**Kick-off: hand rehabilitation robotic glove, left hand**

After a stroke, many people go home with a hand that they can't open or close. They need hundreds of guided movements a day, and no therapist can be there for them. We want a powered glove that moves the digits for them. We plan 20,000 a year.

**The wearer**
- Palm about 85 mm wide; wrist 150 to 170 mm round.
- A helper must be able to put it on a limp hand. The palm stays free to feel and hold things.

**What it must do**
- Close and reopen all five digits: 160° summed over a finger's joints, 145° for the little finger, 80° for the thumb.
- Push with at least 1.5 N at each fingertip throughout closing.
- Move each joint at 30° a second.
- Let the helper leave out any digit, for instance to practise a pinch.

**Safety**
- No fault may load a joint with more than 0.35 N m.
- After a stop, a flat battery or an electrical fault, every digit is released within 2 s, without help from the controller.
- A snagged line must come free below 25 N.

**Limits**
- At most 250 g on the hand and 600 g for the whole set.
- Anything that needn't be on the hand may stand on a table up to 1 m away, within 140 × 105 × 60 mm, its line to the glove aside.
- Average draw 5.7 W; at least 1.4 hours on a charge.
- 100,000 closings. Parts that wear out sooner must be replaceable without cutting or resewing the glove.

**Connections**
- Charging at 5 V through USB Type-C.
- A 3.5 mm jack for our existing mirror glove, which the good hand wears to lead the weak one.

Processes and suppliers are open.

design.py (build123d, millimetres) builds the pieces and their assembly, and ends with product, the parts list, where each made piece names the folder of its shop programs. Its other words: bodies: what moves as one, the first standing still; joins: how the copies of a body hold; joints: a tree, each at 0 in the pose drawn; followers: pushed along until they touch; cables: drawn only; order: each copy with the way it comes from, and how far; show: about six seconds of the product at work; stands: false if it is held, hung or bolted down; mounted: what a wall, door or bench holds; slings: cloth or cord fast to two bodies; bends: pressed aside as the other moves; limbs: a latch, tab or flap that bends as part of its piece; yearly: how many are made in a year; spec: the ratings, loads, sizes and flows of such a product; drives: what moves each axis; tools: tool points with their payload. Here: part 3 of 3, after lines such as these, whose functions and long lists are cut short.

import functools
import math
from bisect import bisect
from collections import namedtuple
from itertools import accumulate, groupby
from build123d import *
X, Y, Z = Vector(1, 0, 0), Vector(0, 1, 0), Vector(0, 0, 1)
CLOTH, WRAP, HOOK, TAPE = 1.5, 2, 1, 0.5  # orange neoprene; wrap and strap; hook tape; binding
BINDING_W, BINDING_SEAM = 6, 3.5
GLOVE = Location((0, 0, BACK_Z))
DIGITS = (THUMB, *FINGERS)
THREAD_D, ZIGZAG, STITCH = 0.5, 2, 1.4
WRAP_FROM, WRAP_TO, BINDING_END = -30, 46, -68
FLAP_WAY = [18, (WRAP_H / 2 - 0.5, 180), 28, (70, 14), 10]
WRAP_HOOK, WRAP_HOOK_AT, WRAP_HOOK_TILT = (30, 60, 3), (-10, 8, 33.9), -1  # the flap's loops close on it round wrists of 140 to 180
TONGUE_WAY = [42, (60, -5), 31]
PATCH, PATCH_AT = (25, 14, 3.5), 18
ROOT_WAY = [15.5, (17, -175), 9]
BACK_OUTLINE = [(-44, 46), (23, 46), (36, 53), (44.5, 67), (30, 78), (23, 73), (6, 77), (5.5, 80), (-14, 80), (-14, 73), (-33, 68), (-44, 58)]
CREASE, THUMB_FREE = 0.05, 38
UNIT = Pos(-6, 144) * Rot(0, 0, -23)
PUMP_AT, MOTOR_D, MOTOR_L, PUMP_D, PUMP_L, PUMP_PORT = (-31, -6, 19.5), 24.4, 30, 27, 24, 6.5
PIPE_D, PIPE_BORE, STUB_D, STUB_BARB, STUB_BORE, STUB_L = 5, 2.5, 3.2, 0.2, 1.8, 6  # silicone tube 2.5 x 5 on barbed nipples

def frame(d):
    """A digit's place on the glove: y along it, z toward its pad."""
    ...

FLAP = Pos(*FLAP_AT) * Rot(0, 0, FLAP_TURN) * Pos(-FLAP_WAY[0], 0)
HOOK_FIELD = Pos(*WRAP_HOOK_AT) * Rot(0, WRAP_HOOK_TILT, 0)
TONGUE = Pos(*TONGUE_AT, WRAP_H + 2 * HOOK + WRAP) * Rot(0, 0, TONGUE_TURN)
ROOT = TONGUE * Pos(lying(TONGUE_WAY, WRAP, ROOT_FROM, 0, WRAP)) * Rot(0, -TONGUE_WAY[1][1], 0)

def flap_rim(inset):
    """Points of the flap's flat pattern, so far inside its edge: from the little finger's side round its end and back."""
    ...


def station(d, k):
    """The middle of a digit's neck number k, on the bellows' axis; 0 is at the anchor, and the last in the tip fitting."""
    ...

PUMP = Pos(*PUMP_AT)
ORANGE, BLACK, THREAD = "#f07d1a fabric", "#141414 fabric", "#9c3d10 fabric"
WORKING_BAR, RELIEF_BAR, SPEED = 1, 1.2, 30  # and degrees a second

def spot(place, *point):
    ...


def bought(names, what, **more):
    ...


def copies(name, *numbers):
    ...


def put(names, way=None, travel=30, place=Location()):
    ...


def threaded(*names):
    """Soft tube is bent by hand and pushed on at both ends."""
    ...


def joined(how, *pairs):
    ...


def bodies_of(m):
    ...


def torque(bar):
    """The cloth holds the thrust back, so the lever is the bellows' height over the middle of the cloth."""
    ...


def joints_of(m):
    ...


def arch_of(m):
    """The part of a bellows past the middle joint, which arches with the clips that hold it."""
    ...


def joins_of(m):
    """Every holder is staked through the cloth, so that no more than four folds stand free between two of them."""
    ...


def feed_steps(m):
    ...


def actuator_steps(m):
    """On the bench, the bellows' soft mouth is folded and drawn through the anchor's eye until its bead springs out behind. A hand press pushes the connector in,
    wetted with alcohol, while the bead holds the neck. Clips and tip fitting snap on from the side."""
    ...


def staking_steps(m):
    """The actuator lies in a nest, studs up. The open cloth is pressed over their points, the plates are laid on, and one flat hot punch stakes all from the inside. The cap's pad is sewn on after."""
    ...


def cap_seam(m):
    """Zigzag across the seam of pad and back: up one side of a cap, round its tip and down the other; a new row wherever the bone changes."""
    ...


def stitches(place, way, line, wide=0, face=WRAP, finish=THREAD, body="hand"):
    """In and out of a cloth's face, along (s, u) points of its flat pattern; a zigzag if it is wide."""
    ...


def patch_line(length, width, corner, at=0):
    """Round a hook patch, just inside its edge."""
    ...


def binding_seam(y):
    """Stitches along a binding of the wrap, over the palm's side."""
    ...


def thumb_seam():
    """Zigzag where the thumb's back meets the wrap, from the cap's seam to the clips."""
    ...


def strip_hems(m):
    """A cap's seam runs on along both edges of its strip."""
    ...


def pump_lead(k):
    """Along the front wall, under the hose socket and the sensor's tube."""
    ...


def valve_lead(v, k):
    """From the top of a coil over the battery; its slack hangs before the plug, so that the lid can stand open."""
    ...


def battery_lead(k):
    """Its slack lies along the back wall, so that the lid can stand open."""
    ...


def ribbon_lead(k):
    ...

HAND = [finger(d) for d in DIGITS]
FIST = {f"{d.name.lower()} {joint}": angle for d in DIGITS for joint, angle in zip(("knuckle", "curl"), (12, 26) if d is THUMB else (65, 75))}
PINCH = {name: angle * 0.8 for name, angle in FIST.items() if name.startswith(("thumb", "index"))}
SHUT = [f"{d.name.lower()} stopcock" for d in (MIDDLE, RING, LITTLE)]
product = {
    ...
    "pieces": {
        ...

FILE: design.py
        **bought(["Relief valve"], "in-line spring relief valve for air, opens at 120 kPa, 3 mm barbs", material="PP", finish="white plastic", grams=2),
        **bought(["Battery"], "lithium-ion pack 7.4 V 1400 mAh with protection, balancer and thermistor", finish="blue plastic", grams=72),
        **bought(["Pressure sensor"], "pressure sensor MPXH6250AC6U, 20 to 250 kPa absolute, 5 V", finish="black plastic", grams=1),
        **bought(["Tee"], "barbed tee for tube of 2.5 mm bore", material="PP", finish="white plastic"),
        **bought(["Outlet tube", "Inlet tube", "Valve tube", "Tee tube", "Socket tube", "Vent tube", "Sensor tube"], "silicone tube 2.5 x 5", material="silicone", finish="#e4e2da rubber", tube=PIPE_D),
        **bought(["O-ring"], "ORING 5.5x1.5"),
        **bought(["Foot"], "FOOT 10x2"),
        **bought(["Large screw"], "TAPPING 2.9x9.5"),
        **bought(["Small screw"], "TAPPING 2.2x6.5"),
    },
    "bodies": {"hand": ["Hand-1"], **{name: members for m in HAND for name, members in bodies_of(m).items()}},
    # The digits' hinges are the wearer's joints, a finger's two outer ones as one. The keys' webs and the plug's latches flex without a joint
    "joints": [joint for m in HAND for joint in joints_of(m)],
    "limbs": [arch_of(m) for m in HAND],
    "followers": [{"joint": m.arch, "between": [m.clips[-1], m.fitting], "toward": 1} for m in HAND],  # the air arches it, and its last clip keeps up with the tip fitting's heel
    # One pump feeds five bellows, and each works both hinges of its digit as a differential does. 149 mm2 push with 14.9 N at 100 kPa, and 17.9 N at the relief valve's 120.
    # On a digit that resists, the four folds between two holders begin to lean at 70 kPa and lie on each other: they stand 2 aside at 100 kPa and 3 at 120, and keep their thrust.
    # Stroke: the cloth slides on the skin, so that two groups share each joint's round and five share the cloth's stretch. The knuckle's 85 degrees take 3.9 from a fold, of 4.9 unloaded.
    # That strains the roundings by 50%, and by 72% on the outside of the bend. Suction of 60 kPa pulls with 8 N through the cap's tip, which opens with 0.19 N m; the necks stay round.
    # The torques are those that close a straight digit; they fall as the folds open, to 0.03 N m in the full fist
    "drives": [{"joint": f"{m.d.name.lower()} {joint}", "by": by, "rated": torque(WORKING_BAR), "peak": torque(RELIEF_BAR), "speed": SPEED, **more}
               for m in HAND for joint, by, more in (("knuckle", [m.anchor, m.bellows], {}), ("curl", [m.bellows, m.fitting], {"with": f"{m.d.name.lower()} knuckle"}))],
    "tools": [{"on": m.fitting, "at": spot(GLOVE * station(m.d, m.d.groups)), "payload_kg": 0.2} for m in HAND],
    # The neoprene stretches over the joints rather than folding
    "slings": [["Palm binding-1", "hand", "thumb base"], *(sling for m in HAND for sling in ([m.cloth, "hand", m.base], [m.back, m.base, m.end], [m.pad, m.base, m.end]))],
    "bends": [["Strap root-1", "Index base-1"]],  # the closing finger presses the strap aside
    # Press: silicone stretched over a barb or the motor's can. Glue: adhesive backing. Flap and strap close by hook and loop, which is listed as no join
    "joins": [
        *(join for m in HAND for join in joins_of(m)),
        *joined("sew", ("Cuff binding", "Wrist wrap"), ("Palm binding", "Wrist wrap"), ("Wrist flap", "Wrist wrap"), ("Wrist flap", "Back panel"), ("Flap binding", "Wrist flap"), ("Wrap hook", "Wrist wrap"),
                ("Strap hook", "Strap tongue"), ("Strap tongue", "Strap root"), ("Strap root", "Back panel"), ("Distributor base", "Wrist wrap"), ("Distributor base", "Wrist flap")),
        *joined("weld", ("Splitter lid", "Splitter")),
        *joined("crimp", ("Ferrule-1", "Hose"), ("Ferrule-2", "Hose")),
        *joined("snap", ("Hose plug", "Hose socket")),
        *joined("press", ("Hose", "Splitter lid"), ("Hose", "Hose plug"), ("Outlet tube", "Air pump"), ("Outlet tube", "Pressure valve"), ("Inlet tube", "Air pump"), ("Inlet tube", "Suction valve"),
                ("Valve tube-1", "Pressure valve"), ("Valve tube-2", "Suction valve"), ("Valve tube-1", "Tee-1"), ("Valve tube-2", "Tee-2"), ("Tee tube", "Tee-1"), ("Tee tube", "Tee-2"),
                ("Socket tube-1", "Tee-1"), ("Socket tube-1", "Relief valve"), ("Socket tube-2", "Relief valve"), ("Socket tube-2", "Hose socket"),
                ("Socket tube-3", "Tee-2"), ("Socket tube-3", "Tee-3"), ("Vent tube", "Tee-3"), ("Vent tube", "Vent valve"), ("Sensor tube", "Tee-3"), ("Sensor tube", "Pressure sensor"), ("Pump sleeve", "Air pump")),
        *joined("glue", ("Face panel", "Top shell"), ("Display window", "Top shell"), ("Battery pad", "Battery clamp"), *((pad, "Valve bar") for pad in copies("Valve pad", 1, 2, 3)),
                *((foot, "Bottom shell") for foot in copies("Foot", 1, 2, 3, 4))),
        *joined("solder", ("Pressure sensor", "Power board")),
    ],
    # Supply rails:
    #   VBUS  5 V, 1.3 A from the USB-C socket, to the charger on the power board only
    #   VBAT  7.4 V (6 to 8.4), 2 A from the battery, through its three-wire lead and a 2 A fuse
    #   VSW   7.4 V, 1.5 A behind two power switches in series, Q1 and Q2. The power key starts both, and pulses on the controller's HOLD line keep them on: Q1 through a diode pump, Q2 through the watchdog
    #   +5V   5 V, 0.15 A from the regulator, to the sensor, and through the ribbon to controller, digits and keys
    # Air pump, 0.45 A: low-side switch Q3 with PWM, two-wire lead. Pressure and suction valve, 0.14 A each: switch Q4. Vent valve, 0.1 A: switch Q5. The three share a six-wire plug.
    # Pressure and suction valve powered: the pump fills the glove; unpowered: it sucks. The vent valve is held shut while the glove works; without current its spring opens the glove to the room.
    # Watchdog: on the power board, fed between Q1 and Q2. It opens Q2 within 0.3 s when the pulses stop, or when the vent valve's coil stays powered against Q5's command.
    # Stop button: its switch shorts HOLD to ground behind the controller's resistor. Whatever the controller does, Q1 and Q2 open, and pump, valves and controller lose their supply;
    # only the power key starts it again. Then, as with a flat battery or a blown fuse, pressure or suction is gone through the vent valve in about a second.
    # A stopcock that is shut opens its digit to the room. The relief valve limits the glove to 120 kPa without any current.
    # Pressure sensor, battery voltage and the mirror glove's jack: controller inputs, through the ribbon. Level and power key (mode, once on): on the control board.
    # The leads' plugs are not drawn, and the last rows are the cloth's stitches, which carry no current
    "cables": [
        *map(pump_lead, range(2)),
        *(valve_lead(v, k) for v in range(3) for k in range(2)),
        *map(battery_lead, range(3)),
        *map(ribbon_lead, range(10)),
        *(row for m in HAND for row in cap_seam(m)),
        *(row for m in HAND[1:] for row in strip_hems(m)),
        thumb_seam(),
        stitches(Location(), [], [Vector(*corner) for corner in BACK_OUTLINE[:2]], ZIGZAG, -CREASE),
        stitches(TONGUE, TONGUE_WAY, patch_line(*PATCH, PATCH_AT)),
        stitches(HOOK_FIELD, [], patch_line(*WRAP_HOOK), face=HOOK, finish=BLACK),
        stitches(ROOT, ROOT_WAY, [Vector(2, -2), Vector(19, -3)], ZIGZAG),
        stitches(FLAP, FLAP_WAY, flap_rim(BINDING_SEAM), face=-TAPE, finish=BLACK),
        binding_seam(WRAP_TO - BINDING_SEAM - 1),
        binding_seam(WRAP_FROM + BINDING_SEAM + 1),
    ],
    "order": [
        *map(feed_steps, HAND),
        *map(actuator_steps, HAND),
        {"group": "splitter", "steps": [put("Splitter"), put("Splitter lid", -Y, 10), put([m.branch for m in HAND[1:]], Y, 10), threaded("Thumb branch"), put("Ferrule-1", -Y, 10), threaded("Hose")]},
        {"group": "distributor", "steps": [put("Distributor base"), put("@splitter", -Z, 20)]},
        {"group": "plug", "steps": [put("Hose plug"), put("O-ring", Y, 10, UNIT), put("Ferrule-2", -Y, 10, UNIT)]},
        {"group": "glove", "steps": [
            put("Back panel"), *(put(m.cloth, Z, 10) for m in HAND[1:]), put("Wrist wrap", -Y, 10), *(put(m.back, Y, 10, frame(m.d)) for m in HAND),
            *(put(name, Z, 50) for name in ("Cuff binding", "Palm binding", "Wrap hook", "Wrist flap", "Flap binding", "Strap hook", "Strap tongue", "Strap root")),
            *(step for m in HAND for step in staking_steps(m)),
            *(put(f"@{m.d.name.lower()} feed", -Y, 10, station(m.d, 0)) for m in HAND),
            put("@distributor", -Y, 60), put("Distributor cover", -Z, 20), put(copies("Small screw", 8, 9), Z, 10), put("@plug", Y, 10, UNIT)]},
        {"group": "pump", "steps": [put("Air pump"), put("Pump sleeve", -Y, 30, UNIT)]},
        {"group": "clamp", "steps": [put("Battery clamp"), put("Battery pad", -Z, 10)]},
        {"group": "bar", "steps": [put("Valve bar"), put(copies("Valve pad", 1, 2, 3), -Z, 10)]},
        {"group": "tees", "steps": [put("Tee-1"), put("Tee tube", X, 10, UNIT), put("Tee-2", X, 10, UNIT), *(put(name, -Y, 10, UNIT) for name in ("Socket tube-1", "Relief valve", "Socket tube-2", "Hose socket")),
                                    put("Socket tube-3", -Y, 10, UNIT), put("Tee-3", -Y, 10, UNIT), put("Vent tube", -Z, 10), put(copies("Valve tube", 1, 2), Y, 10, UNIT)]},
        {"group": "power board", "steps": [put("Power board"), put("Pressure sensor", -Z, 10)]},
        {"group": "lid", "steps": [put("Top shell"), put(["Key-1", "Key-2", "Stop button"], -Z), put("Control board", -Z), put(copies("Small screw", 1, 2, 3, 4), -Z, 15),
                                   put("@power board", -Z), put(copies("Small screw", 5, 6, 7), -Z, 15), put("Face panel", Z, 10), put("Display window", Z, 10)]},
        put("Bottom shell"), put(copies("Foot", 1, 2, 3, 4), -Z, 5), put("@pump", Z, 40), put("Pump saddle", Z), put(["Pressure valve", "Suction valve", "Vent valve"], Z, 40), put("@bar", Z),
        put("Battery", Z, 40), put("@clamp", Z), put(copies("Large screw", 1, 2, 3, 4, 5), Z, 20), threaded("Outlet tube", "Inlet tube"), put("@tees", Z),
        # The sensor's tube and the leads are plugged into the power board while the lid stands open
        threaded("Sensor tube"), put("@lid", Z), put(copies("Large screw", 6, 7, 8, 9), -Z, 50), put("@glove", -Y, 15, UNIT),
        put(["Hand", *(f"{d.name} {part}" for d in DIGITS for part in ("base", "end"))], -Y, 250),
    ],
    "show": [{"move": FIST, "seconds": 2.5}, {"move": dict.fromkeys(FIST, 0), "seconds": 2.5}, {"move": dict.fromkeys(SHUT, 90), "seconds": 0.5},
             {"move": PINCH, "seconds": 2}, {"move": dict.fromkeys(PINCH, 0), "seconds": 2}, {"move": dict.fromkeys(SHUT, 0), "seconds": 0.5}],
    "spec": {
        "grams": 500,
        "volts": 7.4, "watts": 5.7, "run_hours": 1.4,
        # The way in, with all three valves powered; the air leaves the same way back
        "flows": [{"of": "air", "bar": RELIEF_BAR, "in": spot(UNIT * PUMP, 0, PUMP_L, -PUMP_PORT), "out": spot(GLOVE * station(m.d, m.d.groups - 1)), "bore": 1.6,
                   "open": {f"{m.d.name.lower()} stopcock": 0}, "shut": {f"{m.d.name.lower()} stopcock": 90}} for m in HAND],
    },
    # The glove is worn, so the wearer's arm holds it; the pump unit stands on its four feet
    "stands": False,
    "mounted": ["Hand-1"],
}
